**Tote-fetching robot for rented warehouse fleets**

**Who needs it and why**
- We rent robots by the season to warehouses with narrow rack aisles. Pickers there walk most of the day.
- The product is a self-driving robot that takes totes from racks, stores several aboard and brings them to a picking station.
- Units change sites often and get knocked. Local staff must be able to repair them.

**Work**
- Totes: 400 mm wide, up to 600 mm long, 280 mm high, 50 kg each.
- At least six totes aboard, 300 kg in all.
- Travel at 1.5 m/s or more; lowest to highest shelf in 8 s.
- 6.5 hours on a charge, at an average draw of 380 W.

**Site it must fit**
- Aisles 1,050 mm clear, with racks on both sides; turning places 1,750 mm across at the aisle ends.
- Shelves from 400 to 3,700 mm high, two totes deep. The back tote's far end is 1,230 mm behind the rack's face.
- 75 mm free beside each tote.
- Ceiling equipment at 4,500 mm.
- Concrete floor with dips up to 8 mm; printed position codes on floor and racks.
- Existing 48 V, 30 A docks: two contacts on the robot's centre line, 223 and 257 mm above the floor.
- Dry indoor air, 0 to 45 °C.

**Limits**
- No more than 600 kg empty.
- Travels between sites in a lorry with 2,400 mm load height, and goes back together without machining.
- Safe among people, to ISO 3691-4, in both directions of travel.

**Business**
- 500 robots a year.
- A middle-priced product: cost matters, but a robot standing still costs us more.

**Design reasoning**

**What the aisle and the racks ask**

The hard case is an empty robot dragging a 50 kg tote off a 3.7 m shelf from a base that fits a 1,050 mm aisle. The others are braking with 300 kg aboard, and reaching 1,230 mm into a rack.

**1. Turn the fork, not the robot**

A robot that faced each rack by turning its whole body would need its turning circle, about 1.5 m, inside a 1.05 m aisle. A fork that only reached sideways could not fill stores aboard. So a fork turns 90 degrees each way on a carriage in front of a two-column mast. Midway between, it faces trays behind the mast. The columns' inner faces stand 596 mm apart, so the arms reach between them.

The turning fork's widest corner sweeps about 455 mm from its axis, inside the 525 mm half aisle. The base is 940 mm wide over its bumpers, which leaves 55 mm a side.

There are six trays at 410 mm pitch, and a seventh for totes up to 220 mm high. Each leans back 2 degrees and has a ridge at its mouth, so totes stay in under braking. The rear stops move back 110 mm for 600 mm totes.

**2. Drive at the middle, weight on castors**

Wheels at one end would swing the other end through nearly twice the circle. Two driven wheels at mid-length let both ends follow a 740 mm radius. Four castors carry the corners.

Rigid wheels would hang over a dip, so each sits on a sprung rocker with ±2 degrees at 300 mm, or ±10 mm. The spring gives 63 N/mm × 23 mm = 1.45 kN. Through levers of 140 and 300 mm, and with the unit's own weight, that puts about 800 N on each tyre.

Stopping 860 kg from 1.5 m/s in 2 s takes 645 N, or 32 N·m a wheel. Going forward, braking also takes about 110 N off each tyre through its rocker, so it needs a friction of 0.47. From 1.7 m/s it would need 0.54, so the drives are held to 1.5 m/s. The gearmotors give 36 N·m rated and 90 N·m peak. The stop takes 1.5 m, and the scanners' fast field is 2.3 m.

More spring would grip better but take weight off the castors, which steady the mast.

**3. A fixed mast**

The top shelf fits under the ceiling without a telescopic mast, which would add guides and play. The fixed one ends at about 4,050 mm.

The columns are 160 × 64 mm extrusions in 6063-T6, chosen over steel for weight high up. At 3.7 km a year a die of our own is worth having, and it gives chambers, screw ports and a recess for rail and belt. Each column has two lengths, with seats and ends milled in one set-up. One 3,640 mm rail lines them up across the splice.

Fork and tote, about 105 kg, hang 534 mm from the rails. On blocks 180 mm apart that is 105 × 9.81 × 0.534 / 0.18 / 2 = 1.5 kN a block, against 26.5 kN. The left rail guides across; the right blocks float 1 mm each way.

**4. One shaft, two lift belts**

A single belt at one column would rack a carriage this wide. Two belts on one cross shaft keep it level.

Carriage, fork and tote weigh about 140 kg, or 1.37 kN. On a 51 mm pulley radius that is 70 N·m. The gearmotor's 30 N·m passes through 20 and 60 teeth to give 90 N·m, at 0.5 m/s. Its 5 N·m brake holds 150 N·m at the shaft.

**5. Three moving sections in each arm**

The fingers must reach 525 + 1,230 = 1,755 mm from the turning axis, and start at 342 mm. Two sections would need 707 mm of stroke each, but the plates are only 615 mm long. Three strokes of 484 mm reach 1,794 mm.

A belt moves the first section, and ropes over sheaves pass the motion on. The motor's 12 N·m on a 16 mm pulley radius gives about 740 N, which is 247 N at the fingers and 367 N at peak. Pushing a full tote over a tray's ridge takes about 270 N: half its weight on a 22 degree ramp, half sliding, at 0.3 friction. That needs the peak.

If one finger takes the whole peak, its rope sees 734 N; it breaks at 4.1 kN.

The arms only push and pull; the tote always rests on deck, shelf or tray. At full reach each arm's own weight is about 60 N·m on blocks 64 mm apart, so about 1 kN a block against 3.72 kN.

The deck's tongues end 105 mm from the rack. That is under half a tote's length, so its nose reaches them before its weight leaves the shelf, and their ramps lift a nose that hangs low.

**6. Turning against a one-sided pull**

If one finger pulls alone at the peak, 367 N at the tote's side, 200 mm out, twists the fork with 73 N·m. The turning motor gives 19 N·m × 120/24 = 95 N·m, at 90 degrees/s. A tote at the tongues' tips loads the crossed roller ring with 0.2 kN·m, or 2.8 kN on its 148 mm raceway; its static rating is 76.8 kN. Wires pass through its bore.

**7. Keeping the base down at the top shelf**

The rated pull acts on the fingers, up to 3.96 m high, and makes 0.98 kN·m. Without ballast the empty robot weighs about 540 kg, which would leave 3.7 kN on the castors. With the trail turned inward, at 325 mm, they would resist 1.2 kN·m, less about 0.16 kN·m for the outstretched arms, so the far pair would lift at about 263 N. With the near castors in an 8 mm dip, the robot's lean takes off another 20 N or so: 8 / 730 × 1.3 m × 5.3 kN / 3.96 m. That would leave about 243 N, under the rated 247 N.

So a steel bar of 80 × 30 × 530 mm, 10 kg, is screwed under each nose plate, between the castors. At 560 kg the castors carry 3.9 kN. On a level floor the far pair then lifts at about 280 N and the robot falls at about 410 N, above rated and peak pull; in the dip the pair lifts at about 260 N. All three are still to be tested. The 367 N peak would still lift a castor, so with the fork turned to a rack above 2.5 m, the reach driver is held to rated current. Whether that is enough for a full tote whose nose hangs low isn't shown: the tongues' 17 degree ramp takes about 237 N, by the same sum as the ridge, but 249 N at 0.32 friction. That friction must be measured, and the ramp flattened if need be. Facing the trays, the peak stays free.

**8. Power, stops and wires**

- 380 W for 6.5 h is 2.5 kWh; the 48 V, 65 Ah battery holds 3.1 kWh.
- Both wheels at rated torque push 720 N into the dock, so a 5 mm steel bracket takes the contacts' load to the chassis, and the cover takes none.
- Each end has a scanner and a bumper. Four stop buttons and a safety controller cut all five servo drives. Nothing yet stops the lift or fork for someone beside a standing robot: the scanners must keep a field while these move, and the open sides at a picking station need sensors, both to be worked out.
- Power rises inside the right column to a hanging energy chain. Small chains between the right arm's plates take the finger wires.
- Motors, reducers, rails, bearings, belts, castors, sensors and battery are bought.

**9. Making 500 a year**

- Chassis and carriage: laser-cut S235 plate, with a sawn box beam in the carriage, welded; mast pads and bearing seats are machined afterwards. Castings would need patterns and still need that machining.
- Covers: 3 mm vacuum-formed ABS, with draft. Injection moulds this large would not pay.
- Trays, skirts, guards: laser-cut and bent steel.
- Ballast: flat steel bar, sawn and drilled.
- Arms: 6 mm 6061 plate with milled guide seats.
- Gears: hobbed; the lift pair is induction hardened.

**10. Assembly and service**

1. Weld, machine and coat the chassis; fit castors, ballast and wheel units.
2. Fit the lift shaft, set the backlash and pin its bearings.
3. Fit battery, scanners, contacts and electronics panel.
4. Build the mast flat, raise it, screw it down, then ream and dowel its feet.
5. Slide in the carriage from above; fit the head and belts.
6. Build and wire the fork on a bench and screw it to the carriage.
7. Lay the other harnesses.
8. Fit covers and trays, then prove the stop circuit, as two stop buttons and both bumpers sit on the covers and skirts.

For a move, the lift belts are unclamped, the foot dowels are driven out, and the fork and mast come off at screws and plugs. The same dowels find the mast's place again. The mast travels lying down.

**Check against the brief**

The model below still lacks the guarding of lift and fork, and the longer arm strokes; it can't be released without both.

- Totes and stores: met; six full-height places. In the low seventh, closed fingers would pass just over a 220 mm tote, so they must catch it half closed: to be tested.
- Payload, 50 and 300 kg: to be tested.
- Travel: met, 1.5 m/s; the gearmotors' 188 rpm would give 1.97 m/s. Lift: met by calculation; 3.3 m at 0.5 m/s takes 6.6 s, or about 7 s with starting and stopping, against 8 s.
- Run time and 380 W: to be tested.
- Aisle: met, 940 mm. Turning: met, 1,550 mm with the tray stops moved back.
- Shelves: met; the deck runs from 387 to 3,745 mm.
- Reach: met, with 39 mm to spare when pulling. The pusher reaches 1,180 mm, which leaves 25 mm when it sets down a 600 mm tote at the back, so the robot must stand within 25 mm of the aisle's middle.
- Room beside totes: not yet shown; the arms need 66 mm, which leaves 9 mm for stopping error, but a castor in an 8 mm dip leans the fork 8 × 3,745 / 1,090 = 27 mm along the aisle at the top shelf. Correcting that by the fork's camera before the arms go out has to be worked out.
- Height: met, about 4,050 mm.
- Floor dips: the wheels' 10 mm of travel follows them, but grip there is unproven: in an 8 mm dip the spring gives a tyre 110 N less, so the stop needs a friction of 0.55. The tyres must be proved to hold that, or the stop lengthened. A castor in an 8 mm dip can lean the fork by 8 × 3,745 / 730 = 41 mm at the top shelf. That is more than the spare reach, so the target is missed for back totes there, and from 2.3 m up when setting down 600 mm ones. Each stroke must grow from 484 to 494 mm, which adds 30 mm of reach and leaves 25 + 30 − 41 = 14 mm at the top for standing off the aisle's middle, to be tested; it brings the blocks to 54 mm apart, and room for belt clamp and ropes has to be worked out.
- Position codes: met, a camera for the floor and one for the racks.
- Dock: met for position, with bars at 223 and 257 mm on the centre line, and for current, with 6 mm² leads for 30 A. The docks' charging voltage must be asked of the buyer, to suit the LiFePO4 pack.
- Temperature: to be tested.
- Mass: estimated at 560 kg with 20 kg of ballast, to be weighed and, if lighter, brought to 560 kg with thicker bars.
- Lorry: met; the base alone is under 400 mm high, and the dowels spare any machining on site.
- Local repair: units come off at screws and plugs; to be tested with local staff.
- Knocks: to be tested on the steel skirts and ABS covers.
- ISO 3691-4: missed until lift and fork are guarded, then to be assessed and tested.
- Cost: not costed.

The weakest point is the side pull at the top shelf, which can lift a castor. It comes from the 55 mm running clearance, and it depends on the ballast and a current limit. It stays open: in a dip the estimate is only 13 N above the rated pull, so if the test shows less, thicker bars must use some of the 40 kg left under the mass limit.

design.py (build123d, millimetres) builds the pieces and their assembly, and ends with product, the parts list, where each made piece names the folder of its shop programs. Its other words: bodies: what moves as one, the first standing still; joins: how the copies of a body hold; joints: a tree, each at 0 in the pose drawn; stops: copies that meet at the end of a range; couples: gears, screws, belts and cables; rolls: how it runs on the floor; springs: their two ends; cables: drawn only; order: each copy with the way it comes from, and how far; show: about six seconds of the product at work; along: threaded on before the wire is fixed; slings: cloth or cord fast to two bodies; carries: the load of its use; yearly: how many are made in a year; spec: the ratings, loads, sizes and flows of such a product; turn: leaves its place by turning; drives: what moves each axis; tools: tool points with their payload; harnesses: wires and cables with their ends, holds and runs, cut to length; tolerances: datums, sizes and fits that matter, by piece. Part 1 of 6:

FILE: design.py
"""Tote-handling warehouse robot: a wheeled base, a mast with storage trays, and a turning fork with telescopic arms."""
import functools
import math

from build123d import *


X, Y, Z = Vector(1, 0, 0), Vector(0, 1, 0), Vector(0, 0, 1)
SIDES = (1, -1)  # left, then right
HANDS = list(enumerate(zip(("left", "right"), SIDES)))
CLEAR = {2: 2.4, 3: 3.4, 4: 4.5, 5: 5.5, 6: 6.6, 8: 9, 10: 11, 12: 13.5}  # ISO 273 medium
THREAD_PITCH = {2: 0.4, 3: 0.5, 4: 0.7, 5: 0.8, 6: 1, 8: 1.25, 10: 1.5, 12: 1.75}
TAP_DRILL = {3: 2.5, 4: 3.3, 5: 4.2, 6: 5, 8: 6.8, 10: 8.5, 12: 10.2}
KEYS = {14: (5, 3, 2.3), 20: (6, 3.5, 2.8), 25: (8, 4, 3.3), 30: (8, 4, 3.3)}  # DIN 6885: width, depth in shaft, in hub
KEY_PLAY, DOWEL_TIGHT, DOWEL_FREE, DOWEL_MATCHED = 0.3, 9.97, 10.02, 9.99
SLIP = 0.03  # comes off a shaft that slides into a reamed bore
SEAT = 1  # depth of the milled seats of guides, reducer and turning bearing

# Outline of the base
HALF, NOSE_R, CORNER_R = 450, 740, 170
CORNER_ANGLE = math.asin((HALF - CORNER_R) / (NOSE_R - CORNER_R))
CORNER_X, CORNER_Y = (NOSE_R - CORNER_R) * math.cos(CORNER_ANGLE), HALF - CORNER_R
SKIN, SKIN_LOW, SKIN_HIGH, PANEL_X = 2, 25, 226, 365
SKIRT_TOP, SLOT_X, CASTOR_ARCH, ARCH_Y, LEDGE_W = 135, 492, 85, 290, 70
BUMPER_Z, BUMPER_H, BUMPER_T, BUMPER_X, BUMPER_LEAD_Z = 108, 24, 20, 430, 103
HATCH = (PANEL_X + 2, 462, 162, 216)
SHELL, COVER_LOW, COVER_INSET, DRAFT, COVER_SEAM = 3, 190, 2.5, 4, -113
FRONT_CROWN = ((-200, 238), (250, 239), (760, 208))  # three points of the front cover's top line
WELL_Y, WELL_X, WINDOW_Y, WINDOW_X = 298, 505, 255, 470
WAIST_Z, SHOULDER_Z, HUMP_Z, HUMP_Y, HUMP_X, HUMP_INSET = 240, 295, 364, 275, -290, 36
SHOULDER_SLOPE = (-420, -290)
NOTCH_X, NOTCH_Y = -279, 368
CONTACT_X, CONTACT_Z, CONTACT_PITCH, CONTACT_STUDS, CONTACT_HOLE, RELEASE_Y = -724, 240, 34, 32, 10.2, -97
CONTACT_BLOCK, CONTACT_BLOCK_T, CONTACT_SEAM, CONTACT_BAR = (150, 72, 8), 20, 2, (120, 20, 10)
DOCK_X, DOCK_Y, DOCK_T, DOCK_NECK, DOCK_LEG, DOCK_TOE = -715, 77, 5, (183, 200), (-642, -562), 42  # the bracket that takes the docking push
PANEL_HOLE, KEY_R, KEY_D = 22.3, 11.5, 3.2  # IEC 60947-5-1 panel hole, and the notch that keeps a button from turning
LIGHT_Z, LIGHT_H, LIGHT_ARC = 191, 13, 52
DECK_X, APRON_X = -10, -48

# Welded chassis
FLOOR_Z, PLATE, FRAME_X, FRAME_Y = 36, 10, 433, 440
CHEEK_Y, CHEEK_TOP, WALL_T, WALL_TOP = 266, 202, 8, 160
NOSE_Z, NOSE_T, CORNER_SPAN = 110, 12, (310, 495)
PAD_Z, PAD_T, PAD_SPAN, PAD_Y, POST_XS = 192, 15, (-318, -80), 402, (-284, -114)
CASTOR_X, CASTOR_Y, CASTOR_D, CASTOR_TRAIL, CASTOR_HOLES = 545, 365, 75, 40, (28, 40)
CASTOR_W, CASTOR_GAP = 25, 2  # twin wheels, which roll round each other as the castor swivels
BALLAST_X, BALLAST_BAR = 487, (80, 530, 30)  # 10 kg at each end, to keep the far castors down in a high pick

# Wheel units
WHEEL_D, WHEEL_W, WHEEL_Y = 200, 50, 366
AXLE_Z = WHEEL_D / 2
ROCKER_Y, ROCKER_T, PIVOT_X, LUG_Y, SWING = 342, 15, 300, 380, 2
HUB_D, HUB_L, PIN_D, BUSH_D, BUSH_FLANGE = 42, 97.4, 20, 26, 3
SPRING_X, SPRING_Y, SHOE_Z, SHOE_T, SPRING_CAP, SPRING_STUD = 160, 309, 50, 15, 8, 170
# 63 N/mm x 23 mm puts 800 N on each tyre: enough to drive and brake 300 kg, while the castors keep the weight that steadies the mast in a pick
SPRING_L, SPRING_FREE, SPRING_D, SPRING_WIRE, SPRING_COILS = 93, 116, 56, 8, 6

# Mast
RAIL_X, COLUMN_Y, COLUMN_W, COLUMN_BACK, COLUMN_FRONT = -184, 298, 64, -91, 69
COLUMN_WALL, RECESS, RECESS_BACK = 4, 34, -56
RAIL_W, RAIL_PLAY, RAIL_RIB, RAIL_BOSS = 23, 0.1, (17, 3), 14  # each rail lies in a groove milled into a rib
COLUMN_SEAMS, BAR_SEAM_Z, SEAM = (-83, 42), 20, (2, 0.8)
FOOT_T, SPLICE_Z, MAST_TOP, COLLAR_H, COLLAR_T = 20, 2205, 3880, 110, 3
COLUMN_Z, OUTER_Y, RAIL_Y = PAD_Z + FOOT_T, COLUMN_Y + COLUMN_W, COLUMN_Y + RECESS
BAR_X, BAR_W, BAR_H, BAR_PORT, BAR_RIB, BAR_RIB_Z = -257.5, 30, 80, 28, 16.5, 14
PORTS = ((BAR_X - RAIL_X, 9), (BAR_X - RAIL_X, 55), (36, 55))  # M12 screw ports of the column
RAIL_Z, RAIL_L, RAIL_PITCH = 220, 3640, 60
HEAD_X, HEAD_HALF, HEAD_Y, HEAD_H, HEAD_LAP = -203, 104, 388, 169, 8  # its front face stands 8 outside the circle that the fork sweeps
BEAM_T, BEAM_HALF, BEAM_LIP, HEAD_POST_Y = 6, 95, 48, 180
STOP_Z, STOP_DEPTH, LEGEND_T, JUNCTION_Z = 1390, 30, 1.5, 2110
HOUSING_W, HOUSING_L, HOUSING_FLAT, HOUSING_H, HOUSING_T = 62, 158, 64, 32, 1.5  # as deep as a stop button's body
DUCT_X, DUCT_Y, WIRE_EXIT_Z = 55, 49, 225  # the column's front chamber takes the wires
COLUMN_GROMMET, HEAD_GROMMET, TUBE_GROMMET = 17, 15, 25  # their holes

# Trays and totes
TRAY_PITCH, TRAY_Z, TRAY_LEAN, TRAY_T = 410, 710, 2, 1.5  # at the lowest tray the arms pass 8 under the next crossbar
TRAY_Y, TRAY_FRONT, TRAY_BACK, TRAY_LIP = 205, 116, -355, 35  # the arms pass outside the lips
SILL_T = 3
TRAY_SILL = ((70, -SILL_T), (118, -SILL_T), (134, 1.7), (150, -5.4))  # a ridge that keeps the tote in when braking, and a nose that leads it on
TRAY_X = BAR_X - BAR_W / 2
TRAY_LEVELS = [TRAY_Z + k * TRAY_PITCH for k in range(6)]
BOTTOM_Z = 376.8  # the lowest tray leans like the others, with its rear edge just above the hump
BAR_TOPS = [BOTTOM_Z - TRAY_T, *TRAY_LEVELS, TRAY_Z + 6 * TRAY_PITCH, 3610]
BRACKET_Y, BRACKET_W, BRACKET_ROOT, BRACKET_TIP, BRACKET_L = 125, 70, 72, 36, 345
END_PLATE_W, END_PLATE_T = 126, 5
STOP_T, STOP_HOLES, STOP_SHIFT = 4, (-335, -305), 110  # the stop moves back for 600 mm totes
TOTE_L, TOTE_W, TOTE_H = 490, 400, 280

# Lift drive
SHAFT_Z, SHAFT_D, SHAFT_END, SHAFT_Y, PULLEY_Y, BELT_Y = 120, 30, 25, 319, 281, 311
LIFT_BELT = dict(pitch=8, width=25, teeth=40, land=0.7, back=1.5, depth=3.4, flange=108, hub=(60, 14.5))
LIFT_R = LIFT_BELT["pitch"] * LIFT_BELT["teeth"] / math.tau
IDLER_Z, AXLE_HALF = 3960, 30
LIFT_MODULE, LIFT_TEETH, GEAR_Y, GEAR_W, MOTOR_PLATE_Y = 2.5, (20, 60), 190, 25, 168  # the teeth are induction hardened, and run greased
PINION_X = RAIL_X - LIFT_MODULE * sum(LIFT_TEETH) / 2
MOTOR_PLATE_TAB, LIFT_MOTOR_SEAT, GEAR_COLLAR = 40, 84, (54, 15)
LIFT_STUB, PINION_NECK, PINION_HUB, END_WASHER = 61, 14, 14, (28, 4)  # an end screw draws the pinion's neck against the shaft's shoulder
UNIT_BOLTS, UNIT_PINS, UNIT_BASE = 116.5, 90, 13  # the flange of a FYTB 30 bearing unit, which is reamed for its dowels once the gears mesh
GUARD_H, GUARD_W = 166, 78

# Carriage and fork: sizes from the fork's pivot, at the level of its cover's lower edge
FORK_X, FORK_Z, LIFT_RANGE, TURN = 350, 1900, (-1578, 1780), 90
GUIDE_X, SLIDE_Y, SLIDE_LOW, SLIDE_HIGH, BLOCK_ZS = RAIL_X - FORK_X, 282, -100, 170, (-55, 125)
TUBE_X, TUBE_W, TUBE_H, TUBE_WALL, TUBE_Z, TUBE_HOLE_Y = -425, 60, 80, 6, -56, -72
BOOM_Y, PLATFORM_Z, JAW_Z, JAW_L, JAW_H = 95, -30, 35, 180, 38
SHIM_SIZE, CHEEK_BACK, SPIGOT_SEAT, JAW_T = (48, 58), GUIDE_X - 34, 136, 8
FLOAT_D, FLOAT, FLOAT_FLANGE, BUFFER_H = 10, 1, (14, 2), 30  # the right cheek slides 1 each way on sleeves, so that only the left rail guides across
WHEEL_PILOT, LIFT_PILOT, FORK_PILOT, SPIGOT_D = 90, 60, 40, 80  # centring seats of the reducers and the turning bearing
TURN_MODULE, TURN_TEETH, RING_Z, RING_B = 2, (24, 120), -27, 25
TURN_PINION_X = -TURN_MODULE * sum(TURN_TEETH) / 2
TURN_STOP_R, TURN_STOP_X, TURN_STOP_Z, STRIKER_L = 145, -28, 28, 15  # the striker meets a buffer 2 degrees past the travel
FORK_MOUTH, FORK_NOSE, FORK_NOSE_R, FORK_H, FORK_OPENING = -340, 412, 401, 300, (285, 243)
FORK_ROWS = ((0, 293, 0), (140, 290.5, 2.5), (158, 282.5, 3), (FORK_H, 280, 5.5))  # height, half width, set-back of the nose
BED_Z, DECK_Z, DECK_Y, DECK_END = 26, 65, 200, 218
FORK_DECK_T, FORK_DECK_BEND = 3, 4
RAMP_XS, RAMP_YS, RAMP_DROP, RAMP_ROOT_R = (-420, -348), (80, 186), 22, 6  # two tongues beside the camera bridge the gap to the shelf
TOTE_GUIDE, TOTE_GUIDE_H = ((-345, 205), (-270, 188), (DECK_END - 4, 188)), 10  # centres the tote's base within 2 mm
SHEET, MINI_H, WALL_Y, SLEEVE_L = 6, 13, 268, 7
GAP = MINI_H - 2 * SEAT
ARM_FRONT, ARM_BACK, ARM_LOW, ARM_HIGH, STROKE, OUT = -335, 280, 80, 250, 484, 115
ARM_YS = [WALL_Y - k * (SHEET + GAP) for k in range(4)]  # inner faces of the wall and the three sections
MINI_YS = [y - GAP - SEAT for y in ARM_YS[:3]]  # floors of the rails' grooves
GUIDE_ZS, MINI_L, MINI_W, MINI_RAIL_W, SEAT_PLAY, BUFFER_XS = (195, 165, 165), 45.4, 27, 12, 0.12, (-329, 274)
MINI_XS = (BUFFER_XS[0] + 5 + MINI_L / 2, BUFFER_XS[1] - 5 - STROKE - MINI_L / 2)
MINI_MID, POCKET_END = sum(BUFFER_XS) / 2, MINI_XS[1] + MINI_L / 2
ROPE_D, SHEAVE_XS, SHEAVE_R, SHEAVE_SEAT, HOOK_X = 2.4, (-306, 260), 30, 6, -265
ROPE_STEP = 6  # the two sheaves of a section stand so far apart in height that each rope's stud passes the other rope's sheave
SHEAVE_ZS = [[edge - s * (SHEAVE_R + rear * ROPE_STEP) for rear in range(2)] for edge, s in zip((ARM_HIGH, ARM_LOW), SIDES)]
LUG_X, ANCHOR_L, ANCHOR_T, ANCHOR_HOLE, LUG_T, LUG_RISE, ROPE_OFF = HOOK_X + STROKE, 20, GAP - 2, 5, 9.5, 12, GAP / 2
LUG_ZS = [zs[1] - s * SHEAVE_R for zs, s in zip(SHEAVE_ZS, SIDES)]
ROPE_BARREL, ROPE_THREAD, ROPE_NUT, BARREL_OUT, ROPE_BALL, ROPE_SHANK = (4.8, 25), (4, 30), 3.2, 10, 6.4, (3.6, 7)  # swaged ends
REACH_BELT = dict(pitch=5, width=25, teeth=20, land=0.6, back=0.9, depth=1.2, flange=36, hub=(28, 7.5))
MOTOR_BELT = dict(REACH_BELT, teeth=22, flange=37, hub=(34, 7.5))
REACH_R = REACH_BELT["pitch"] * REACH_BELT["teeth"] / math.tau
REACH_X, REACH_Z, REACH_IDLER_X, REACH_BELT_Y, CLAMP_X, CLAMP_L, BELT_PLATE_L = 256, 45, -314, 244, 213, 60, 36
REACH_D, REACH_SEAT_D, REACH_END_D, UNDERPASS_YS = 25, 20, 14, (-164, -186)  # wires pass under the shaft
BEARING_Y, REACH_MOTOR, REACH_FACE_Y, MOTOR_BELT_Y = 206, (327.5, 57), 145, 180  # the motor's belt runs close to a bearing
FINGER_X, FINGER_Y, FINGER_Z, FINGER_L, FINGER_T = -350, 236, 275, 99, 8
FINGER_MOTOR_L, FINGER_MOTOR_SCREW, FINGER_BUSH = 78, 9, (12, 8)
SPINDLE_D, SPINDLE_SPAN, SPINDLE_SLOT, MAGNET = 10, (-8, 22), (3.1, 5), (6, 2.5)
CLEVIS_SPAN, CLEVIS_SLOT, CLEVIS_FLOOR, CLEVIS_BACK, CLEVIS_EAR = (FINGER_X - 8.5, FINGER_X + 24.5), (-0.2, FINGER_T + 0.5), 11.5, 18, 5
PUSHER_X, PUSHER_T, CLAMP_T, PILLOW_T, PILLOW_BORE, PILLOW_SEAT = 272, 3, 8, 12, 28, (31.98, 9)

# Energy chains: one hangs beside the right column, and one rolls in each gap of the right arm
LIFT_CHAIN, ARM_CHAIN = dict(width=28, height=20, wall=1.5, pitch=30, r=48), dict(width=8.6, height=8, wall=1.5, pitch=10, r=18)
CHAIN_X, CHAIN_Y = RAIL_X + COLUMN_FRONT, -COLUMN_Y - DUCT_Y
CHAIN_SPAN, CHAIN_BEND_Z, CHAIN_END_ZS, CHAIN_SCREW = 2 * LIFT_CHAIN["r"] + LIFT_CHAIN["height"], 1092, (1992, 1922), 6
CABLE_BRACKET, CABLE_BRACKET_T = (FORK_X + TUBE_X - 20, -SLIDE_Y - PLATE, FORK_Z - 20), 4
LOOP_XS, LOOP_ZS, LOOP_EAR, LOOP_SPARE = (-20, 195), (127, 127, 217), 10, 20  # the moving leg keeps two straight links at full reach
LOOP_BEND_X = LOOP_XS[1] - (STROKE + OUT) / 2 - LOOP_SPARE
EDGE_TIES = [(ARM_BACK - 6, z) for z in (151, 179)]  # the wires climb the middle section's rear edge
CHAIN_SINK = 6.8  # for ISO 10642 M3
LOOP_UPS = (1, 1, -1)  # the side of each arm chain's fixed leg

# Electrics
PANEL_T, PANEL_SPAN, PANEL_Y, TONGUE = 4, (-680, -335), 282, (-170, -150, 165)
PANEL_Z = CHEEK_TOP + PANEL_T
BATTERY_X, BATTERY_SIZE, STRAP_XS, STRAP_PAD = 269.5, (310, 420, 155), (185, 355), 3
BATTERY_STOP_X = BATTERY_X - BATTERY_SIZE[0] / 2
DRIVE_SPOTS = ((-420, 115), (-420, -112), (-420, -210))  # left wheel, right wheel, lift
COMPUTER_SPOT, CONTACTOR_SPOT, FUSE_SPOT, DISTRIBUTOR_SPOT, CONVERTER_SPOT = (-420, 4), (-515, 235), (-410, 225), (-560, 85), (-635, 85)
RESISTOR_SPOT, NOSE_HOLE_X, SWITCH_SPOT, SENSOR_EAR, MOUNT_H = (-590, -232), 560, (-145, CHEEK_Y + PLATE / 2), 13.5, 4
CONTROLLER_SPOT = (-229, 59)
SWITCH_HALF, SENSOR_HALF = 8.5, 7  # the carriage's cheek passes beside each limit switch
STUD = {3: 4, 6: 12}  # thread length of standoffs
HEADERS = {  # the nets on each socket of the two boards, from pin 1 on
    "Safety board": {
        "J1": "SUPPLY GND", "J2": "+24V GND CANH CANL", "J3": "+24V GND CANH CANL STO1 STO2 BRAKE24 RELEASE", "J4": "COIL GND FIELD24 MIRROR",
        "J5": "FORK24 GND FORK_STO1 FORK_STO2 CANH CANL GND STOP_A3 STOP_A4 STOP_B3 STOP_B4 FIELD24 GND LIMIT_LOW",
        "J6": "TEST_A STOP_A1 TEST_B STOP_B1 FIELD24 LAMP_L FIELD24 LAMP_R FIELD24 GND OSSD_F1 OSSD_F2 EDGE_F GND CASE_A1 CASE_A2 CASE_B1 CASE_B2",
        "J7": "STOP_A1 STOP_A2 STOP_B1 STOP_B2 FIELD24 LAMP_R FIELD24 LAMP_L WAKE1 WAKE2 FIELD24 RESET FIELD24 RELEASE",
        "J8": "FIELD24 GND OSSD_R1 OSSD_R2 EDGE_R GND FIELD24 SOUNDER CASE_A1 CASE_A2 CASE_B1 CASE_B2",
        "J9": "STOP_A2 STOP_A3 STOP_B2 STOP_B3 FIELD24 GND LIMIT_TOP", "J10": "WAKE1 WAKE2 CANH CANL",
        "J11": "FIELD24 GND TEST_A TEST_B STOP_A4 STOP_B4 OSSD_F1 OSSD_F2 OSSD_R1 OSSD_R2 EDGES_A EDGES_B "
               "RESET FEEDBACK MIRROR RELAY_A RELAY_B COIL RUN CASE_A1 CASE_A2 CASE_B1 CASE_B2 GND"},
    "Fork board": {"J1": "FORK24 GND CANH CANL GND " * 2, "J2": "+24V GND CANH CANL TRIGGER", "J3": "+24V GND TOTE", "J4": "MOT_R1 MOT_R2 MOT_L1 MOT_L2 GND +3V3 ANGLE_R ANGLE_L"}}
SAFETY_BOARD, SAFETY_SPOT, FORK_BOARD, FORK_BOARD_SPOT, BOARD_T, BOARD_LIFT = (110, 150), (-605, -108), (80, 70), (120, -115), 1.6, 8
SCANNER_X, SCANNER_HALF, TOTE_SENSOR_X, CAMERA_X = 685, 40, -200, -318


# ---------------------------------------------------------------- Drawing aids

def at(x, y, z, axis=Z, along=None):
    """A place whose z lies along axis; for a screw, the seat of its head, with the axis pointing out of the work."""
    return Location(Plane((x, y, z), along or (Y if abs(axis.X) > 0.9 else X), axis))


def level(points, z, axis=Z):
    return [at(x, y, z, axis) for x, y in points]


def flanks(points, y, out=1, sides=SIDES):
    """Places at (x, z) on the left, then on the right, facing outward (or inward, with out=-1)."""
    return [at(x, s * y, z, Y * (s * out)) for s in sides for x, z in points]


def both(points):
    return [(x, s * y) for s in SIDES for x, y in points]


def corners(dx, dy, x=0, y=0):
    return [(x + a * dx, y + b * dy) for a in SIDES for b in SIDES]


def ring(d, count, start=0, x=0, y=0):
    turns = [math.radians(start + 360 * k / count) for k in range(count)]
    return [(x + d / 2 * math.cos(t), y + d / 2 * math.sin(t)) for t in turns]


def pair(y, t, x=0, z=0):
    """Places for an upright plate of thickness t, its inner face y from the middle."""
    return [Pos(x, y, z), Pos(x, -y - t, z)]


def within(frames, places):
    return [frame * place for frame in frames for place in places]


def shape(points):
    """A face through corners (x, y) or (x, y, radius)."""
    if sum(a[0] * b[1] - b[0] * a[1] for a, b in zip(points, [*points[1:], points[0]])) < 0:
        points = points[::-1]
    spots, runs = [Vector(p[0], p[1]) for p in points], []
    for k, p in enumerate(points):
        here = spots[k]
        if len(p) < 3 or not p[2]:
            runs.append([here])
            continue
        back, ahead = (spots[k - 1] - here).normalized(), (spots[(k + 1) % len(spots)] - here).normalized()
        half = math.acos(back.dot(ahead)) / 2
        leg = p[2] / math.tan(half)
        runs.append([here + back * leg, here + (back + ahead).normalized() * (p[2] / math.sin(half) - p[2]), here + ahead * leg])
    edges = []
    for run, following in zip(runs, runs[1:] + runs[:1]):
        if len(run) == 3:
            edges.append(Edge.make_three_point_arc(*run))
        if (following[0] - run[-1]).length > 1e-4:
            edges.append(Edge.make_line(run[-1], following[0]))
    return Face(Wire(edges))


def outline(*points, mode=Mode.ADD):
    add(shape(points), mode=mode)


def oblong(x0, x1, y0, y1, r=0):
    return shape([(x0, y0, r), (x1, y0, r), (x1, y1, r), (x0, y1, r)])


def rect(x0, x1, y0, y1, r=0, mode=Mode.ADD):
    add(oblong(x0, x1, y0, y1, r), mode=mode)


def window(x0, x1, y0, y1, r=0):
    rect(x0, x1, y0, y1, r, Mode.SUBTRACT)


def pierce(points, d, slot=0, angle=0):
    """Round holes in the sketch, or slots with that much adjustment."""
    with Locations(*points):
        if slot:
            SlotCenterToCenter(slot, d, rotation=angle, mode=Mode.SUBTRACT)
        else:
            Circle(d / 2, mode=Mode.SUBTRACT)


def strip(points, t, r=None):
    """The section of a bent sheet that lies to the left of the points. r, or a point's third number, is the inside radius."""
    spots = [Vector(p[0], p[1]) for p in points]
    normals = [Z.cross(b - a).normalized() for a, b in zip(spots, spots[1:])]
    near, far = [], []
    for p, spot, a, b in zip(points, spots, normals[:1] + normals, normals + normals[-1:]):
        other, turn = spot + (a + b) * (t / (1 + a.dot(b))), a.cross(b).Z
        inside = p[2] if len(p) > 2 else r or t
        radii = (0, 0) if abs(turn) < 1e-9 else (inside + t, inside) if turn > 0 else (inside, inside + t)
        near.append((spot.X, spot.Y, radii[0]))
        far.append((other.X, other.Y, radii[1]))
    outline(*near, *far[::-1])


def block(x0, x1, y0, y1, z0, z1, mode=Mode.ADD):
    with Locations(((x0 + x1) / 2, (y0 + y1) / 2, (z0 + z1) / 2)):
        Box(abs(x1 - x0), abs(y1 - y0), abs(z1 - z0), mode=mode)


def barrel(d, z0, z1, places=(Pos(),), mode=Mode.ADD):
    with Locations(*[p * Pos(0, 0, (z0 + z1) / 2) for p in places]):
        Cylinder(d / 2, abs(z1 - z0), mode=mode)


def holes(places, d, depth):
    barrel(d, -depth, 0, places, Mode.SUBTRACT)


def tapped(places, m, depth):
    """Blind threads, drilled three pitches deeper, with the drill's point."""
    core, end = TAP_DRILL[m] / 2, depth + 3 * THREAD_PITCH[m]
    section = shape([(0, 0), (m / 2, 0), (m / 2, -depth), (core, -depth), (core, -end), (0, -end - 0.6 * core)])
    with Locations(*places):
        add(Solid.revolve(Plane.XZ * section, 360, Axis.Z), mode=Mode.SUBTRACT)


def keyed_holes(places):
    barrel(PANEL_HOLE, -6, 2, places, Mode.SUBTRACT)
    barrel(KEY_D, -6, 2, within(places, [Pos(KEY_R, 0)]), Mode.SUBTRACT)


def turned(points):
    revolve(Plane.XZ * shape(points), Axis.Z)


def steps(z, *lengths, bore=0, edge=0.5):
    """The half section of a shaft that starts at z, from (diameter, length) pairs, with its outer corners chamfered."""
    points, radii = [(bore / 2 + edge * bool(bore), z)], [0, *(d / 2 for d, _ in lengths), 0]
    start = z
    for k, (d, length) in enumerate(lengths):
        points += [(d / 2 - edge, z)] * (d / 2 > radii[k] + edge) + [(d / 2, z + edge * (d / 2 > radii[k]))]
        z += length
        points += [(d / 2, z - edge * (d / 2 > radii[k + 2]))] + [(d / 2 - edge, z)] * (d / 2 > radii[k + 2] + edge)
    return points + ([(bore / 2 + edge, z), (bore / 2, z - edge), (bore / 2, start + edge)] if bore else [(0, z)])


def keyway(bore, z0, z1):
    width, _, depth = KEYS[bore]
    block(0, bore / 2 + depth, -width / 2, width / 2, z0, z1, Mode.SUBTRACT)


def keyseats(d, length, zs):
    width, depth, _ = KEYS[d]
    with BuildSketch(Plane.YZ.offset(d / 2 - depth)) as seats:
        with Locations(*[(0, z) for z in zs]):
            SlotOverall(length, width, rotation=90)
    extrude(seats.sketch, amount=depth, mode=Mode.SUBTRACT)


def gear_face(module, teeth):
    """A 20 degree involute gear with a tooth on +x, and a tenth of the module as backlash."""
    pitch, angle = module * teeth / 2, math.radians(20)
    base, root, tip = pitch * math.cos(angle), pitch - 1.25 * module, pitch + module

    def half(r):
        roll = math.acos(min(base / r, 1))
        return (math.pi / 2 - 0.05) / teeth + math.tan(angle) - angle - math.tan(roll) + roll

    def spot(r, turn):
        return Vector(r * math.cos(turn), r * math.sin(turn))

    low, step, edges = max(base, root), math.tau / teeth, []
    for middle in (k * step for k in range(teeth)):
        for s in SIDES:
            edges.append(Edge.make_three_point_arc(*(spot(r, middle + s * half(r)) for r in (low, pitch, tip))))
            if low > root:
                edges.append(Edge.make_line(*(spot(r, middle + s * half(r)) for r in (root, low))))
        edges.append(Edge.make_line(spot(tip, middle - half(tip)), spot(tip, middle + half(tip))))
        edges.append(Edge.make_line(spot(root, middle + half(root)), spot(root, middle + step - half(root))))
    return Face(Wire(edges))


def nose(inset, flat=0):
    """The three rounded corners of one end of the base. flat shrinks the radii, which leaves short straights between the rolled bends."""
    reach, y = NOSE_R - inset, HALF - inset
    x = (reach - y * math.sin(CORNER_ANGLE)) / math.cos(CORNER_ANGLE)
    return [(x, -y, CORNER_R - inset - flat), (reach / math.cos(CORNER_ANGLE), 0, reach - flat), (x, y, CORNER_R - inset - flat)]


def lean(z):
    """How far the drafted wall of a base cover lies inside the outline at that height."""
    return COVER_INSET + (z - COVER_LOW) * math.tan(math.radians(DRAFT))


def on_crown(x, y):
    """A place on the front cover's curved top, square to it."""
    arc = Edge.make_three_point_arc(*[(u, y, z) for u, z in FRONT_CROWN])
    run = x - arc.arc_center.X
    rise = math.sqrt(arc.radius ** 2 - run ** 2)
    return at(x, y, arc.arc_center.Z + rise, Vector(run, 0, rise), Y)


def edges_at(part, z):
    return [e for e in part.edges() if all(abs((e @ t).Z - z) < 0.01 for t in (0, 0.5, 1))]


# ---------------------------------------------------------------- Hole patterns that two pieces share

PANEL_SCREWS = [(-330, 48), (330, 48)]
SKIRT_SCREWS = [(395, 48), (395, 145), (480, 60), (480, 133)]
HATCH_SCREWS = [(374, z) for z in (171, 207)]
DECK_SCREWS = both([(x, CHEEK_Y + PLATE / 2) for x in (90, 245, 400)])
APRON_SCREWS = both([(-24, CHEEK_Y + PLATE / 2)])
ELECTRICS_SCREWS = both([(x, CHEEK_Y + PLATE / 2) for x in (-405, -355)])
NOSE_POSTS, HUMP_POSTS, WAIST_POSTS = both([(620, 120)]), both([(-585, TRAY_Y - 11)]), both([(-268, 386)])
LEANING = Rot(0, -TRAY_LEAN, 0)
BAR_SCREWS, BAR_TOP = both([(BAR_W / 2, TRAY_Y - 11)]), Pos(-BAR_W / 2, 0, BAR_H / 2) * LEANING  # a crossbar's top leans with its tray
HUMP_SCREWS = [((x - TRAY_X) / math.cos(math.radians(TRAY_LEAN)), y) for x, y in HUMP_POSTS]
DOCK_SCREWS, CONTACT_BLOCK_SCREWS = both([(x + s * 12, DOCK_TOE + 11) for x, s in zip(DOCK_LEG, SIDES)]), corners(54, CONTACT_PITCH / 2)
HOUSING_SCREWS = corners(20, HOUSING_L / 2 - 7)
CASTOR_SCREWS = [p for s in SIDES for p in corners(*CASTOR_HOLES, CASTOR_X, s * CASTOR_Y)]
BALLAST_SCREWS = both([(BALLAST_X, 160)])
STRAP_SCREWS = both([(x, BATTERY_SIZE[1] / 2 + 20) for x in STRAP_XS])
BATTERY_STOP_SCREWS = both([(BATTERY_STOP_X - 20, 110)])
GUARD_SCREWS = [(x, CHEEK_Y - 1 - GUARD_W / 2) for x in (-342, -82)]
CAMERA_SCREWS = corners(32, 32)
REDUCER_SCREWS, (WHEEL_DOWEL, *WHEEL_SCREWS), FLANGE_RECESS = ring(109, 6), ring(50, 8), 31.5
LIFT_MOTOR_SCREWS = ring(70, 4, 45)
UNIT_SCREWS, UNIT_DOWELS = ([(RAIL_X + s * span / 2, SHAFT_Z) for s in SIDES] for span in (UNIT_BOLTS, UNIT_PINS))
FOOT_SCREWS = [(-300, 316), (-300, 382), (-235, 382), (-155, 382), (-98, 382), (-98, 340)]
FOOT_DOWELS = [(-300, 349), (-127, 388)]
BUFFER_SPOT = (RAIL_X, SLIDE_Y + PLATE / 2)
RAIL_SCREWS = [RAIL_Z + 20 + RAIL_PITCH * k for k in range(RAIL_L // RAIL_PITCH + 1)]
BAR_BOLTS = [top - BAR_H / 2 + k * BAR_PORT for top in BAR_TOPS for k in (-1, 0, 1)]
SPLICE_X, SPLICE_SCREWS = -35, (-42, -16, 16, 42)
COLLAR_X, COLLAR_SCREWS = 52, (-30, 30)
JUNCTION_SCREWS = (JUNCTION_Z - 30, JUNCTION_Z + 30)
BRACKET_SCREWS = (-52, 52)
BLOCK_HOLES = corners(17.5, 17.5)
BLOCK_SCREWS = [(GUIDE_X + dx, z + dz) for z in BLOCK_ZS for dx, dz in BLOCK_HOLES]
JAW_SCREWS = [(-14, dz) for dz in (-80, -44, 0, 44, 80)]
JAW_CLAMPS = [p for dz in (20, 68) for p in corners(LIFT_BELT["width"] / 2 + 2.5, dz, JAW_H / 2)]  # four screws round each end of the belt
INNER_RING_SCREWS, OUTER_RING_SCREWS, BED_SCREWS = ring(112, 6), ring(187, 6), ring(187, 6, 30)
DOWEL_ANGLE = 15
BED_DOWELS = ring(187, 2, DOWEL_ANGLE)
FORK_MOTOR_SCREWS = ring(52, 4, 45)
WALL_SCREWS = [(x, 240) for x in (-285, -165, -45, 75, 195)]
HOOD_SCREWS = [(x, 252) for x in (-280, -30, 220)]
FORK_DECK_SCREWS = both([(x, DECK_Y + 13) for x in (-280, -45, 190)])
PILLOW_SCREWS = [(REACH_X + dx, BEARING_Y + PILLOW_T / 2) for dx in (-23, 23)]
MOUNT_SCREWS = [(REACH_MOTOR[0] + dx, REACH_FACE_Y + PLATE / 2) for dx in (-30, 30)]
MINI_SCREWS = [MINI_MID + 25 * k for k in (-9.5, -6.5, -4.5, -1.5, 1.5, 4.5, 6.5, 7.5, 8.5, 9.5, 10.5, 11.5)]  # closest where the blocks stand at full reach
CLAMP_SCREWS = [(CLAMP_X + k * (CLAMP_L / 2 - 7), ARM_LOW + 10) for k in (-1, 0, 1)]
HOOK_SCREWS = [[(HOOK_X + dx, z) for dx in (-6, 6)] for z in (ARM_HIGH - 8, ARM_LOW + 8)]
LUG_SCREWS = [[(LUG_X + dx, z + s * LUG_RISE) for dx in (-6, 6)] for z, s in zip(LUG_ZS, SIDES)]
CLEVIS_SCREWS = [(CLEVIS_SPAN[1] - 7, FINGER_Z + s * 18.5) for s in SIDES]
PUSHER_SCREWS = [(255, z) for z in (110, 185, 225)]
ANGLE_SENSOR_SCREWS = both([(13.5, 8)])
COLUMN_PORTS = [(RAIL_X + x, COLUMN_Y + y) for x, y in PORTS]
BELT_SLOTS = [(RAIL_X + s * LIFT_R, BELT_Y) for s in SIDES]
SWITCH_SCREWS = [(SWITCH_SPOT[0] + s * SENSOR_EAR, SWITCH_SPOT[1]) for s in SIDES]
HEAD_WIRE_HOLES = [(RAIL_X + DUCT_X - 2.5, COLUMN_Y + DUCT_Y - 2), (SWITCH_SPOT[0], 220)]
TUBE_HOLE = at(TUBE_W / 2, TUBE_HOLE_Y, -4, X)
SCANNER_SCREWS = both([(0, 30)])
FORK_CAMERA_SCREWS = both([(CAMERA_X, 78)])
SENSOR_SCREWS = [(TOTE_SENSOR_X + s * SENSOR_EAR, 0) for s in SIDES]
BELT_PLATE_SCREWS = corners(10, 18)

UNITS = {  # boxes on the electronics panel: size, places
    "Servo drive": ((120, 86, 40), DRIVE_SPOTS), "Computer": ((120, 110, 50), [COMPUTER_SPOT]), "Contactor": ((60, 50, 50), [CONTACTOR_SPOT]),
    "Main fuse": ((80, 32, 25), [FUSE_SPOT]), "Distributor": ((44, 140, 30), [DISTRIBUTOR_SPOT]), "Converter": ((56, 120, 35), [CONVERTER_SPOT]),
    "Braking resistor": ((130, 30, 20), [RESISTOR_SPOT]), "Safety controller": ((90, 80, 46), [CONTROLLER_SPOT])}
TERMINALS = {"Contactor": {"in": (16, 0), "out": (-16, 0)}, "Main fuse": {"in": (25, 0), "tap": (0, 0), "out": (-25, 0)},
             "Distributor": {"plus": (-10, 58), "minus": (10, 58), "return": (-10, 36)}}
SOCKETS = {
    "Servo drive": {"motor": ("Powerpole 2x2", at(63, 16, 16, X)), "encoder": ("Micro-Fit 2x3", at(63, -16, 16, X)), "supply": ("XT60", at(-45, 0, 43)),
                    "in": ("Micro-Fit 2x4", at(0, 0, 43)), "out": ("Micro-Fit 2x4", at(35, 0, 43)), "resistor": ("XT30", at(-63, -25, 30, -X))},
    "Computer": {"supply": ("Micro-Fit 2x2", at(-20, -30, 53)), "front": ("M12 8", at(63, -30, 16, X)), "camera": ("M12 8", at(63, 0, 16, X)),
                 "antenna": ("SMA", at(-63, 30, 16, -X)), "rear": ("M12 8", at(-63, -19, 16, -X))},
    "Safety controller": {"io": ("Micro-Fit 2x12", at(20, -43, 34, -Y)), **{hand: ("Micro-Fit 2x3", at(48, s * 20, 24, X)) for _, (hand, s) in HANDS}},
    "Contactor": {"coil": ("Micro-Fit 2x2", at(0, -28, 30, -Y))},
    "Distributor": {"left": ("XT60", at(8, 12, 33)), "right": ("XT60", at(8, -10, 33)), "lift": ("XT60", at(8, -32, 33)), "mast": ("Mini-Fit 2x2", at(8, -54, 33))},
    "Converter": {"in": ("pluggable 5.08 2", at(0, 45, 38)), "out": ("pluggable 5.08 2", at(0, -45, 38))},
    "Battery": {name: (kind, at(-BATTERY_SIZE[0] / 2 - 3, y, 130, -X)) for name, kind, y in (("power", "SB50", 170), ("charge", "SB50", 110), ("bus", "M8 4", -70))},
    "Floor camera": {"data": ("M12 8", at(-28, 0, 85, -X))},
    "Junction box": {"loop": ("Mini-Fit 2x6", at(20, 0, -25, -Z))},
    "Turn gearmotor": {"supply": ("Mini-Fit 2x6", at(-170, -32, -32, -Y)), "out": ("Mini-Fit 2x6", at(-60, 32, -32, Y))},
    "Reach gearmotor": {"supply": ("Mini-Fit 2x6", at(0, 0, -243, -Z))}}
WHEEL_LEADS = [*[at(-48, 0, z, -X) for z in (-190, -214)], at(0, 0, -233, -Z)]  # power, encoder and brake, safety encoder
LIFT_LEADS = [at(x, -16, -263, -Z) for x in (-16, 16)]


def ears(name):
    length, width, _ = UNITS[name][0]
    return [(s * (length / 2 + 7), s * (width / 2 - 7)) if length >= width else (s * (length / 2 - 7), s * (width / 2 + 7)) for s in SIDES]


UNIT_FIXINGS = [(x + u, y + v) for name, (_, spots) in UNITS.items() for x, y in spots for u, v in ears(name)]


def board_holes(size, spot=(0, 0)):
    return corners(size[0] / 2 - 5, size[1] / 2 - 5, *spot) + [spot] * (size[1] > 100)


def chain_screw(k, end):
    """Where the fixed (0) or the moving (1) end of the k-th arm chain is screwed to its plate."""
    return LOOP_XS[end], LOOP_ZS[k] + LOOP_UPS[k] * SIDES[end] * LOOP_EAR


def mini_block_screws(k):
    return [p for x in MINI_XS for p in corners(10, 10, x, GUIDE_ZS[k])]


# ---------------------------------------------------------------- Covers

@functools.cache
def front_form(wall):
    """The front cover as a solid, less a wall, running on past its trim lines."""
    low, floor = COVER_LOW - 10, CHEEK_TOP + SHELL - wall
    with BuildPart() as form:
        with BuildSketch(Plane.XY.offset(low)):
            inset = lean(low) + wall
            outline((COVER_SEAM - 20, inset - HALF), *nose(inset), (COVER_SEAM - 20, HALF - inset))
        extrude(amount=80, taper=DRAFT)
        with BuildSketch(Plane.XZ):
            with BuildLine():
                crown = ThreePointArc(*[(x, z - wall) for x, z in FRONT_CROWN])
                Polyline(crown @ 1, (FRONT_CROWN[2][0], 0), (FRONT_CROWN[0][0], 0), crown @ 0)
            make_face()
        extrude(amount=HALF + 10, both=True, mode=Mode.INTERSECT)
        fillet([e for e in form.edges() if e.bounding_box().min.Z > COVER_LOW and e.center().X > 0], 10 - wall)
        with BuildSketch(Plane.XY.offset(floor)):  # the well of the deck
            rect(COVER_SEAM - 100, WELL_X + 0.7 * wall, -WELL_Y - 0.7 * wall, WELL_Y + 0.7 * wall, 24 + 0.7 * wall)
        extrude(amount=60, taper=-20, mode=Mode.SUBTRACT)
        rim = [e for e in form.edges(Select.LAST) if e.center().X > 0]
        fillet([e for e in rim if e.bounding_box().min.Z > floor + 5], 8 - wall)
        fillet([e for e in edges_at(form, floor) if e.center().X > 0], 3 + wall)
        with Locations(*level(NOSE_POSTS, floor)):  # dimples for two screws
            Cone(10 + 0.4 * wall, 30 + 0.4 * wall, 20, align=(Align.CENTER, Align.CENTER, Align.MIN), mode=Mode.SUBTRACT)
        fillet([e for e in form.edges(Select.LAST) if e.bounding_box().min.Z > floor + 5], 8 - wall)
    return form.part


ENDS = [Pos(), Rot(0, 0, 180)]  # front, then rear
LIGHTS = within(ENDS, [Pos(CORNER_X, s * CORNER_Y, LIGHT_Z) * Rot(0, 0, s * (88 - LIGHT_ARC / 2)) for s in SIDES])
LIGHT_LEADS = within(LIGHTS, [at(CORNER_R - lean(LIGHT_Z + 7), 0, 7, X)])
FRONT_STOP = on_crown(480, 385)
REAR_STOP, KEY_SWITCH = at(-515, -375, SHOULDER_Z), at(-452, -375, SHOULDER_Z)
CONTACT = at(DOCK_X, 0, CONTACT_Z, -X)
RELEASE = Pos(CONTACT_X, RELEASE_Y, CONTACT_Z) * Rot(0, DRAFT, 0) * at(0, 0, 0, -X)
DECK_WINDOW, MAST_NOTCH = oblong(COVER_SEAM - 50, WINDOW_X, -WINDOW_Y, WINDOW_Y, 20), oblong(NOTCH_X, COVER_SEAM + 30, -NOTCH_Y, NOTCH_Y, 9)
FORK_WINDOW = oblong(FORK_MOUTH - 50, FORK_OPENING[0], -FORK_OPENING[1], FORK_OPENING[1], 15)


def make_front_cover():
    with BuildPart() as cover:
        add(front_form(0))
        add(front_form(SHELL), mode=Mode.SUBTRACT)
        block(COVER_SEAM + 1, NOSE_R, -HALF, HALF, COVER_LOW, HUMP_Z, Mode.INTERSECT)
        extrude(DECK_WINDOW, amount=HUMP_Z, mode=Mode.SUBTRACT)
        holes(level(DECK_SCREWS + APRON_SCREWS + NOSE_POSTS, CHEEK_TOP + SHELL), 7, SHELL)
        barrel(5.5, -5, 1, LIGHT_LEADS[:2], Mode.SUBTRACT)
        keyed_holes([FRONT_STOP])
    return cover.part


@functools.cache
def rear_form(wall):
    """The rear cover as a solid, less a wall: shoulders that rise toward the back, and the hump under the lowest tray."""
    low, end = COVER_LOW - 10, COVER_SEAM + 20
    with BuildPart() as form:
        with BuildSketch(Plane.XY.offset(low)) as plan:
            inset = lean(low) + wall
            outline((end, inset - HALF), *[(-x, y, r) for x, y, r in nose(inset)], (end, HALF - inset))
            window(-NOSE_R - 10, CONTACT_X + inset - lean(CONTACT_Z), -HALF, HALF)  # a flat for the charging contacts
            fillet(plan.vertices().group_by(Axis.X)[0], 120 - wall)
        extrude(amount=130, taper=DRAFT)
        with BuildSketch(Plane.XZ):
            top, waist, shift = SHOULDER_Z - wall, WAIST_Z - wall, 0.2 * wall
            outline((-NOSE_R, 0), (0, 0), (0, waist), (SHOULDER_SLOPE[1] - shift, waist, 40 + wall), (SHOULDER_SLOPE[0] - shift, top, 60 - wall), (-NOSE_R, top))
        extrude(amount=HALF + 10, both=True, mode=Mode.INTERSECT)
        fillet([e for e in form.edges() if e.bounding_box().min.Z > COVER_LOW and (abs(e.center().Y) > 1 or e.center().X < -700)], 14 - wall)
        shoulders, hump = form.part, hump_form(wall)
        add(hump)
        fillet(new_edges(shoulders, hump, combined=form.part), 6 + wall)
    return form.part


def hump_form(wall):
    with BuildPart() as hump:
        with BuildSketch(Plane.XY.offset(WAIST_Z - 10)) as plan:
            Circle(NOSE_R - HUMP_INSET + 12 - wall)
            rect(-NOSE_R, HUMP_X - wall, wall - HUMP_Y, HUMP_Y - wall, mode=Mode.INTERSECT)
            fillet(plan.vertices().filter_by(lambda v: v.X < -600 and abs(v.Y) > 1), 70 - wall)
            fillet(plan.vertices().filter_by(lambda v: v.X > -400), 45 - wall)
        extrude(amount=HUMP_Z - WAIST_Z + 10 - wall, taper=10)
        fillet(edges_at(hump, HUMP_Z - wall), 14 - wall)
    return hump.part


def contact_window(inset=0):
    """The contact block stands through the cover without touching it."""
    x, y = (size / 2 + CONTACT_SEAM - inset for size in CONTACT_BLOCK[:2])
    return CONTACT * oblong(-x, x, -y, y, CONTACT_BLOCK[2] + CONTACT_SEAM)


def make_rear_cover():
    with BuildPart() as cover:
        add(rear_form(0))
        add(rear_form(SHELL), mode=Mode.SUBTRACT)
        block(-NOSE_R, COVER_SEAM - 1, -HALF, HALF, COVER_LOW, HUMP_Z + 1, Mode.INTERSECT)
        extrude(MAST_NOTCH, amount=HUMP_Z, mode=Mode.SUBTRACT)
        holes(level(HUMP_POSTS, HUMP_Z) + level(WAIST_POSTS, WAIST_Z), 7, SHELL)
        barrel(5.5, -5, 1, LIGHT_LEADS[2:], Mode.SUBTRACT)
        keyed_holes([REAR_STOP, KEY_SWITCH])
        barrel(PANEL_HOLE, -6, 2, [RELEASE], Mode.SUBTRACT)
        extrude(contact_window(), amount=CONTACT_BLOCK_T, dir=-X, mode=Mode.SUBTRACT)
    return cover.part


@functools.cache
def head_form(wall):
    with BuildPart() as form:
        with BuildSketch(Plane.XY.offset(-HEAD_LAP - 10)):
            RectangleRounded(2 * (HEAD_HALF - wall), 2 * (HEAD_Y - wall), 30 - wall)
        extrude(amount=HEAD_H + HEAD_LAP + 10 - wall, taper=3)
        fillet(edges_at(form, HEAD_H - wall), 16 - wall)
    return form.part


def make_head_cover():
    with BuildPart() as cover:
        add(head_form(0))
        add(head_form(SHELL), mode=Mode.SUBTRACT)
        split(bisect_by=Plane.XY.offset(-HEAD_LAP))  # the lower edge is not turned in, so that the cover leaves its tool
        holes(level(both([(0, HEAD_POST_Y)]), HEAD_H), 7, SHELL)
    return cover.part


@functools.cache
def fork_form(wall):
    """The fork's cover as a solid, less a wall: a round nose, and sides that step in at half height."""
    with BuildPart() as form:
        for z, half, back in FORK_ROWS:
            height = -10 if z == 0 else z - wall if z == FORK_H else z - 0.2 * wall
            with BuildSketch(Plane.XY.offset(height)) as plan:
                with Locations((FORK_NOSE - FORK_NOSE_R, 0)):
                    Circle(FORK_NOSE_R - back - wall)
                rect(0, FORK_NOSE + 1, wall - half, half - wall, mode=Mode.INTERSECT)
                rect(FORK_MOUTH - 30 + 3 * back + wall, 0, wall - half, half - wall)
                fillet(plan.vertices().filter_by(lambda v: v.X > 1 and abs(v.Y) > 1), 30 - wall)
                fillet(plan.vertices().filter_by(lambda v: v.X < -1), 12 - wall)
        loft(ruled=True)
        fillet(edges_at(form, FORK_H - wall), 9 - wall)
    return form.part


def make_fork_cover():
    with BuildPart() as cover:
        add(fork_form(0))
        add(fork_form(SHELL), mode=Mode.SUBTRACT)
        block(FORK_MOUTH, FORK_NOSE + 1, -HALF, HALF, 0, FORK_H + 1, Mode.INTERSECT)
        extrude(FORK_WINDOW, amount=FORK_H + 1, mode=Mode.SUBTRACT)
        holes(level(both(HOOD_SCREWS), FORK_H), 6.6, SHELL)
    return cover.part


def make_side_panel():
    with BuildPart() as panel:
        with BuildSketch(Plane.XZ):
            rect(-PANEL_X, PANEL_X, SKIN_LOW, SKIN_HIGH, 3)
            pierce(PANEL_SCREWS, CLEAR[6])
        extrude(amount=-SKIN)
    return panel.part


def make_skirt():
    with BuildPart() as skirt:
        with BuildSketch(Plane.XY.offset(SKIN_LOW)):
            strip([(PANEL_X + 2, -HALF), *[(x, y, r - SKIN) for x, y, r in nose(0, 4)], (PANEL_X + 2, HALF)], SKIN)
        extrude(amount=SKIN_HIGH - SKIN_LOW)
        with BuildSketch(Plane.XZ):  # the scanner's slot
            outline((PANEL_X + 2, SKIN_HIGH), (SLOT_X, SKIN_HIGH - 10, 5), (SLOT_X, SKIRT_TOP, 3), (NOSE_R + 9, SKIRT_TOP), (NOSE_R + 9, HUMP_Z))
        extrude(amount=HALF + 1, both=True, mode=Mode.SUBTRACT)
        with BuildSketch():  # arches over the castors, cut square to the sheet
            for s in SIDES:
                outline((SLOT_X, s * ARCH_Y * 0.7), (SLOT_X * 2, s * ARCH_Y * 1.4), (SLOT_X * 2, s * NOSE_R), (SLOT_X, s * NOSE_R))
        extrude(amount=CASTOR_ARCH, mode=Mode.SUBTRACT)
        holes(flanks(SKIRT_SCREWS, HALF), 7, SKIN)
        holes(flanks(HATCH_SCREWS, HALF, sides=[1]), 4, SKIN)
        block(HATCH[0] + 18, HATCH[1] - 8, HALF - SKIN, HALF, HATCH[2] + 5, COVER_LOW, Mode.SUBTRACT)  # behind the hatch
        block(SCANNER_X, NOSE_R + 5, -8, 8, BUMPER_LEAD_Z - 5, BUMPER_LEAD_Z + 5, Mode.SUBTRACT)  # for the bumper's lead
    return skirt.part


def make_hatch():
    with BuildPart() as hatch:
        with BuildSketch(Plane.XZ):
            rect(*HATCH, 3)
            pierce(HATCH_SCREWS, CLEAR[4])
        extrude(amount=-SKIN)
    return hatch.part


def make_skirt_ledge():
    with BuildPart() as ledge:
        with BuildSketch():
            start = CORNER_SPAN[1] + 1
            outline((start, SKIN - HALF), *nose(SKIN, 4), (start, HALF - SKIN), (start, HALF - LEDGE_W), *nose(LEDGE_W)[::-1], (start, LEDGE_W - HALF))
            window(SCANNER_X - 50, SCANNER_X + SCANNER_HALF + 3, -SCANNER_HALF - 3, SCANNER_HALF + 3, 4)
        extrude(amount=SKIN)
    return ledge.part


def make_deck_panel():
    with BuildPart() as deck:
        with BuildSketch():
            y = WELL_Y - 5
            outline((DECK_X, -y, 3), (WELL_X - 5, -y, 20), (WELL_X - 5, y, 20), (DECK_X, y, 3))
            pierce(DECK_SCREWS, CLEAR[6])
        extrude(amount=SKIN)
    return deck.part

def make_mast_foot_cover():
    rise = BAR_TOPS[0] - CHEEK_TOP - SHELL
    seat = Pos(TRAY_X, 0, rise) * LEANING
    brow = (seat * Pos(BAR_W + 6, 0)).position
    with BuildPart() as cover:
        with BuildSketch(Plane.XZ):
            strip([(TRAY_X, rise), (brow.X, brow.Z), (-165, rise - 13), (-112, 12), (APRON_X, 0), (DECK_X - 1, 0)], TRAY_T, 3)
        extrude(amount=SLIDE_Y - 4, both=True)
        for s in SIDES:  # room for the carriage's screws
            block(TRAY_X - 1, APRON_X + 10, s * (CHEEK_Y + 2), s * SLIDE_Y, 0, rise + 5, Mode.SUBTRACT)
        holes(level(APRON_SCREWS, TRAY_T) + within([seat], level(BAR_SCREWS, TRAY_T)), 7, TRAY_T)
    return cover.part


def make_contact_bracket():
    """Carries the contact block from the nose plate. Its arms pass over the scanner's plane, and its legs stand outside the scanner's field."""
    (low, high), (back, front), foot, half = DOCK_NECK, DOCK_LEG, NOSE_Z + NOSE_T, CONTACT_BLOCK[1] / 2
    sill, top = CONTACT_Z - half, CONTACT_Z + half + 4
    with BuildPart() as bracket:
        with BuildSketch(Plane.XY.offset(sill)):
            strip([(DOCK_X + 15, DOCK_Y), (DOCK_X, DOCK_Y), (DOCK_X, -DOCK_Y), (DOCK_X + 15, -DOCK_Y)], DOCK_T)
        extrude(amount=top - sill)
        for s in SIDES:
            with BuildSketch(Plane.XZ.offset(s * DOCK_Y)):
                outline((DOCK_X + 15, top), (DOCK_X + 15, low, 5), (back, low, 8), (back, foot + 15), (front, foot + 15), (front, high, 20), (DOCK_X + 32, high, 4),
                        (DOCK_X + 26, top, 3))
            extrude(amount=-s * DOCK_T)
            with BuildSketch(Plane.YZ.offset(back)):
                strip([(s * DOCK_TOE, foot), (s * DOCK_Y, foot), (s * DOCK_Y, foot + 15)][::s], DOCK_T)
            extrude(amount=front - back)
        with BuildSketch(Plane(CONTACT)):  # room for the bars' screws and lugs
            RectangleRounded(2 * CONTACT_STUDS + 28, CONTACT_PITCH + 24, 8)
        extrude(amount=-DOCK_T, mode=Mode.SUBTRACT)
        holes(within([CONTACT], level(CONTACT_BLOCK_SCREWS, 0)), CLEAR[5], DOCK_T)
        holes(level(DOCK_SCREWS, foot + DOCK_T), CLEAR[6], DOCK_T)
    return bracket.part


def make_contact_block():
    with BuildPart() as insulator:
        with BuildSketch():
            RectangleRounded(*CONTACT_BLOCK)
            pierce(corners(CONTACT_STUDS, CONTACT_PITCH / 2), CONTACT_HOLE)
        extrude(amount=CONTACT_BLOCK_T)
        tapped(level(CONTACT_BLOCK_SCREWS, 0, -Z), 5, 13)
    return insulator.part


def make_contact_bar():
    with BuildPart() as bar:
        Box(*CONTACT_BAR)
        holes(level([(s * CONTACT_STUDS, 0) for s in SIDES], CONTACT_BAR[2] / 2), 6, CONTACT_BAR[2])
    return bar.part


# ---------------------------------------------------------------- Mast and trays

@functools.cache
def column_section(side):
    """As extruded: four chambers, three screw ports, a recess in the inner face for rail and belt, and stock on the seats of rail and crossbars."""
    w, inner, outer, (rib, proud) = COLUMN_WALL, RECESS + COLUMN_WALL, COLUMN_W - COLUMN_WALL, RAIL_RIB
    with BuildSketch() as section:
        outline((COLUMN_BACK, -SEAT, 1), (RECESS_BACK, -SEAT, 1), (RECESS_BACK, RECESS, 2),
                (-rib, RECESS, 1), (-rib, RECESS - proud, 1), (rib, RECESS - proud, 1), (rib, RECESS, 1), (COLUMN_FRONT - w, RECESS, 2), (COLUMN_FRONT - w, 0, 1.5),
                (COLUMN_FRONT, 0, 1.5), (COLUMN_FRONT, COLUMN_W, 6), (COLUMN_BACK, COLUMN_W, 6))
        with BuildSketch(mode=Mode.SUBTRACT) as chambers:
            rect(COLUMN_BACK + w, RECESS_BACK - w, w, outer)
            rect(RECESS_BACK, -14, inner, outer)
            rect(-10, 10, RECESS + RAIL_BOSS, outer)
            rect(14, COLUMN_FRONT - w, inner, outer)
            for x, y in PORTS:
                pierce([(x, y + math.copysign(5, y - RECESS))], 18, slot=10, angle=90)
            fillet(chambers.vertices().filter_by(lambda v: min(abs(v.Y - y) for y in (w, inner, RECESS + RAIL_BOSS, outer)) < 0.01), 1)
        pierce(PORTS, TAP_DRILL[12])
        for x in COLUMN_SEAMS:
            window(x - SEAM[0] / 2, x + SEAM[0] / 2, COLUMN_W - SEAM[1], COLUMN_W + 1, 0.5)
    return section.face() if side > 0 else section.face().mirror(Plane.XZ)


def column(side, low, high):
    """The rail's groove, the crossbars' seat and both ends are milled in one set-up, so that the rails stand parallel and run on across the splice."""
    def spots(x, zs, y=COLUMN_W, out=1):
        return flanks([(x, z - low) for z in zs if low < z < high], y, out, [side])

    groove = (RAIL_W + RAIL_PLAY) / 2
    with BuildPart() as length:
        extrude(column_section(side), amount=high - low, dir=Z)
        block(-groove, groove, 0, side * RECESS, 0, high - low, Mode.SUBTRACT)
        block(COLUMN_BACK, RECESS_BACK, 0, -side * SEAT, 0, high - low, Mode.SUBTRACT)
        ports = [(x, side * y) for x, y in PORTS]
        holes(level(ports, 0, -Z) if low == COLUMN_Z else level(ports, high - low), 12, 30)
        holes(spots(BAR_X - RAIL_X, BAR_BOLTS), CLEAR[8], COLUMN_W)
        holes(spots(0, RAIL_SCREWS, RECESS, -1), 6, RAIL_BOSS)
        holes(spots(SPLICE_X, [SPLICE_Z + z for z in SPLICE_SCREWS]), CLEAR[8], COLUMN_WALL)
        holes(spots(COLLAR_X, [SPLICE_Z + z for z in COLLAR_SCREWS]), 4, COLUMN_WALL)
        if low == COLUMN_Z:
            holes([p for x, z in HOUSING_SCREWS for p in spots(x, [STOP_Z + z])], 4, COLUMN_WALL)
            holes(spots(0, [WIRE_EXIT_Z, STOP_Z]) + spots(DUCT_X, [WIRE_EXIT_Z]), COLUMN_GROMMET, COLUMN_WALL)
        if low == COLUMN_Z and side < 0:
            holes([at(COLUMN_FRONT, -DUCT_Y, JUNCTION_Z - low, X)], 18, COLUMN_WALL)
            holes([at(COLUMN_FRONT, -DUCT_Y, z - low, X) for z in JUNCTION_SCREWS], 4, COLUMN_WALL)
            holes([at(COLUMN_FRONT, s * CHAIN_SCREW - DUCT_Y, CHAIN_END_ZS[0] - low, X) for s in SIDES], 4, COLUMN_WALL)
    return length.part


def make_left_lower_column():
    return column(1, COLUMN_Z, SPLICE_Z)


def make_right_lower_column():
    return column(-1, COLUMN_Z, SPLICE_Z)


def make_left_upper_column():
    return column(1, SPLICE_Z, MAST_TOP)


def make_right_upper_column():
    return column(-1, SPLICE_Z, MAST_TOP)
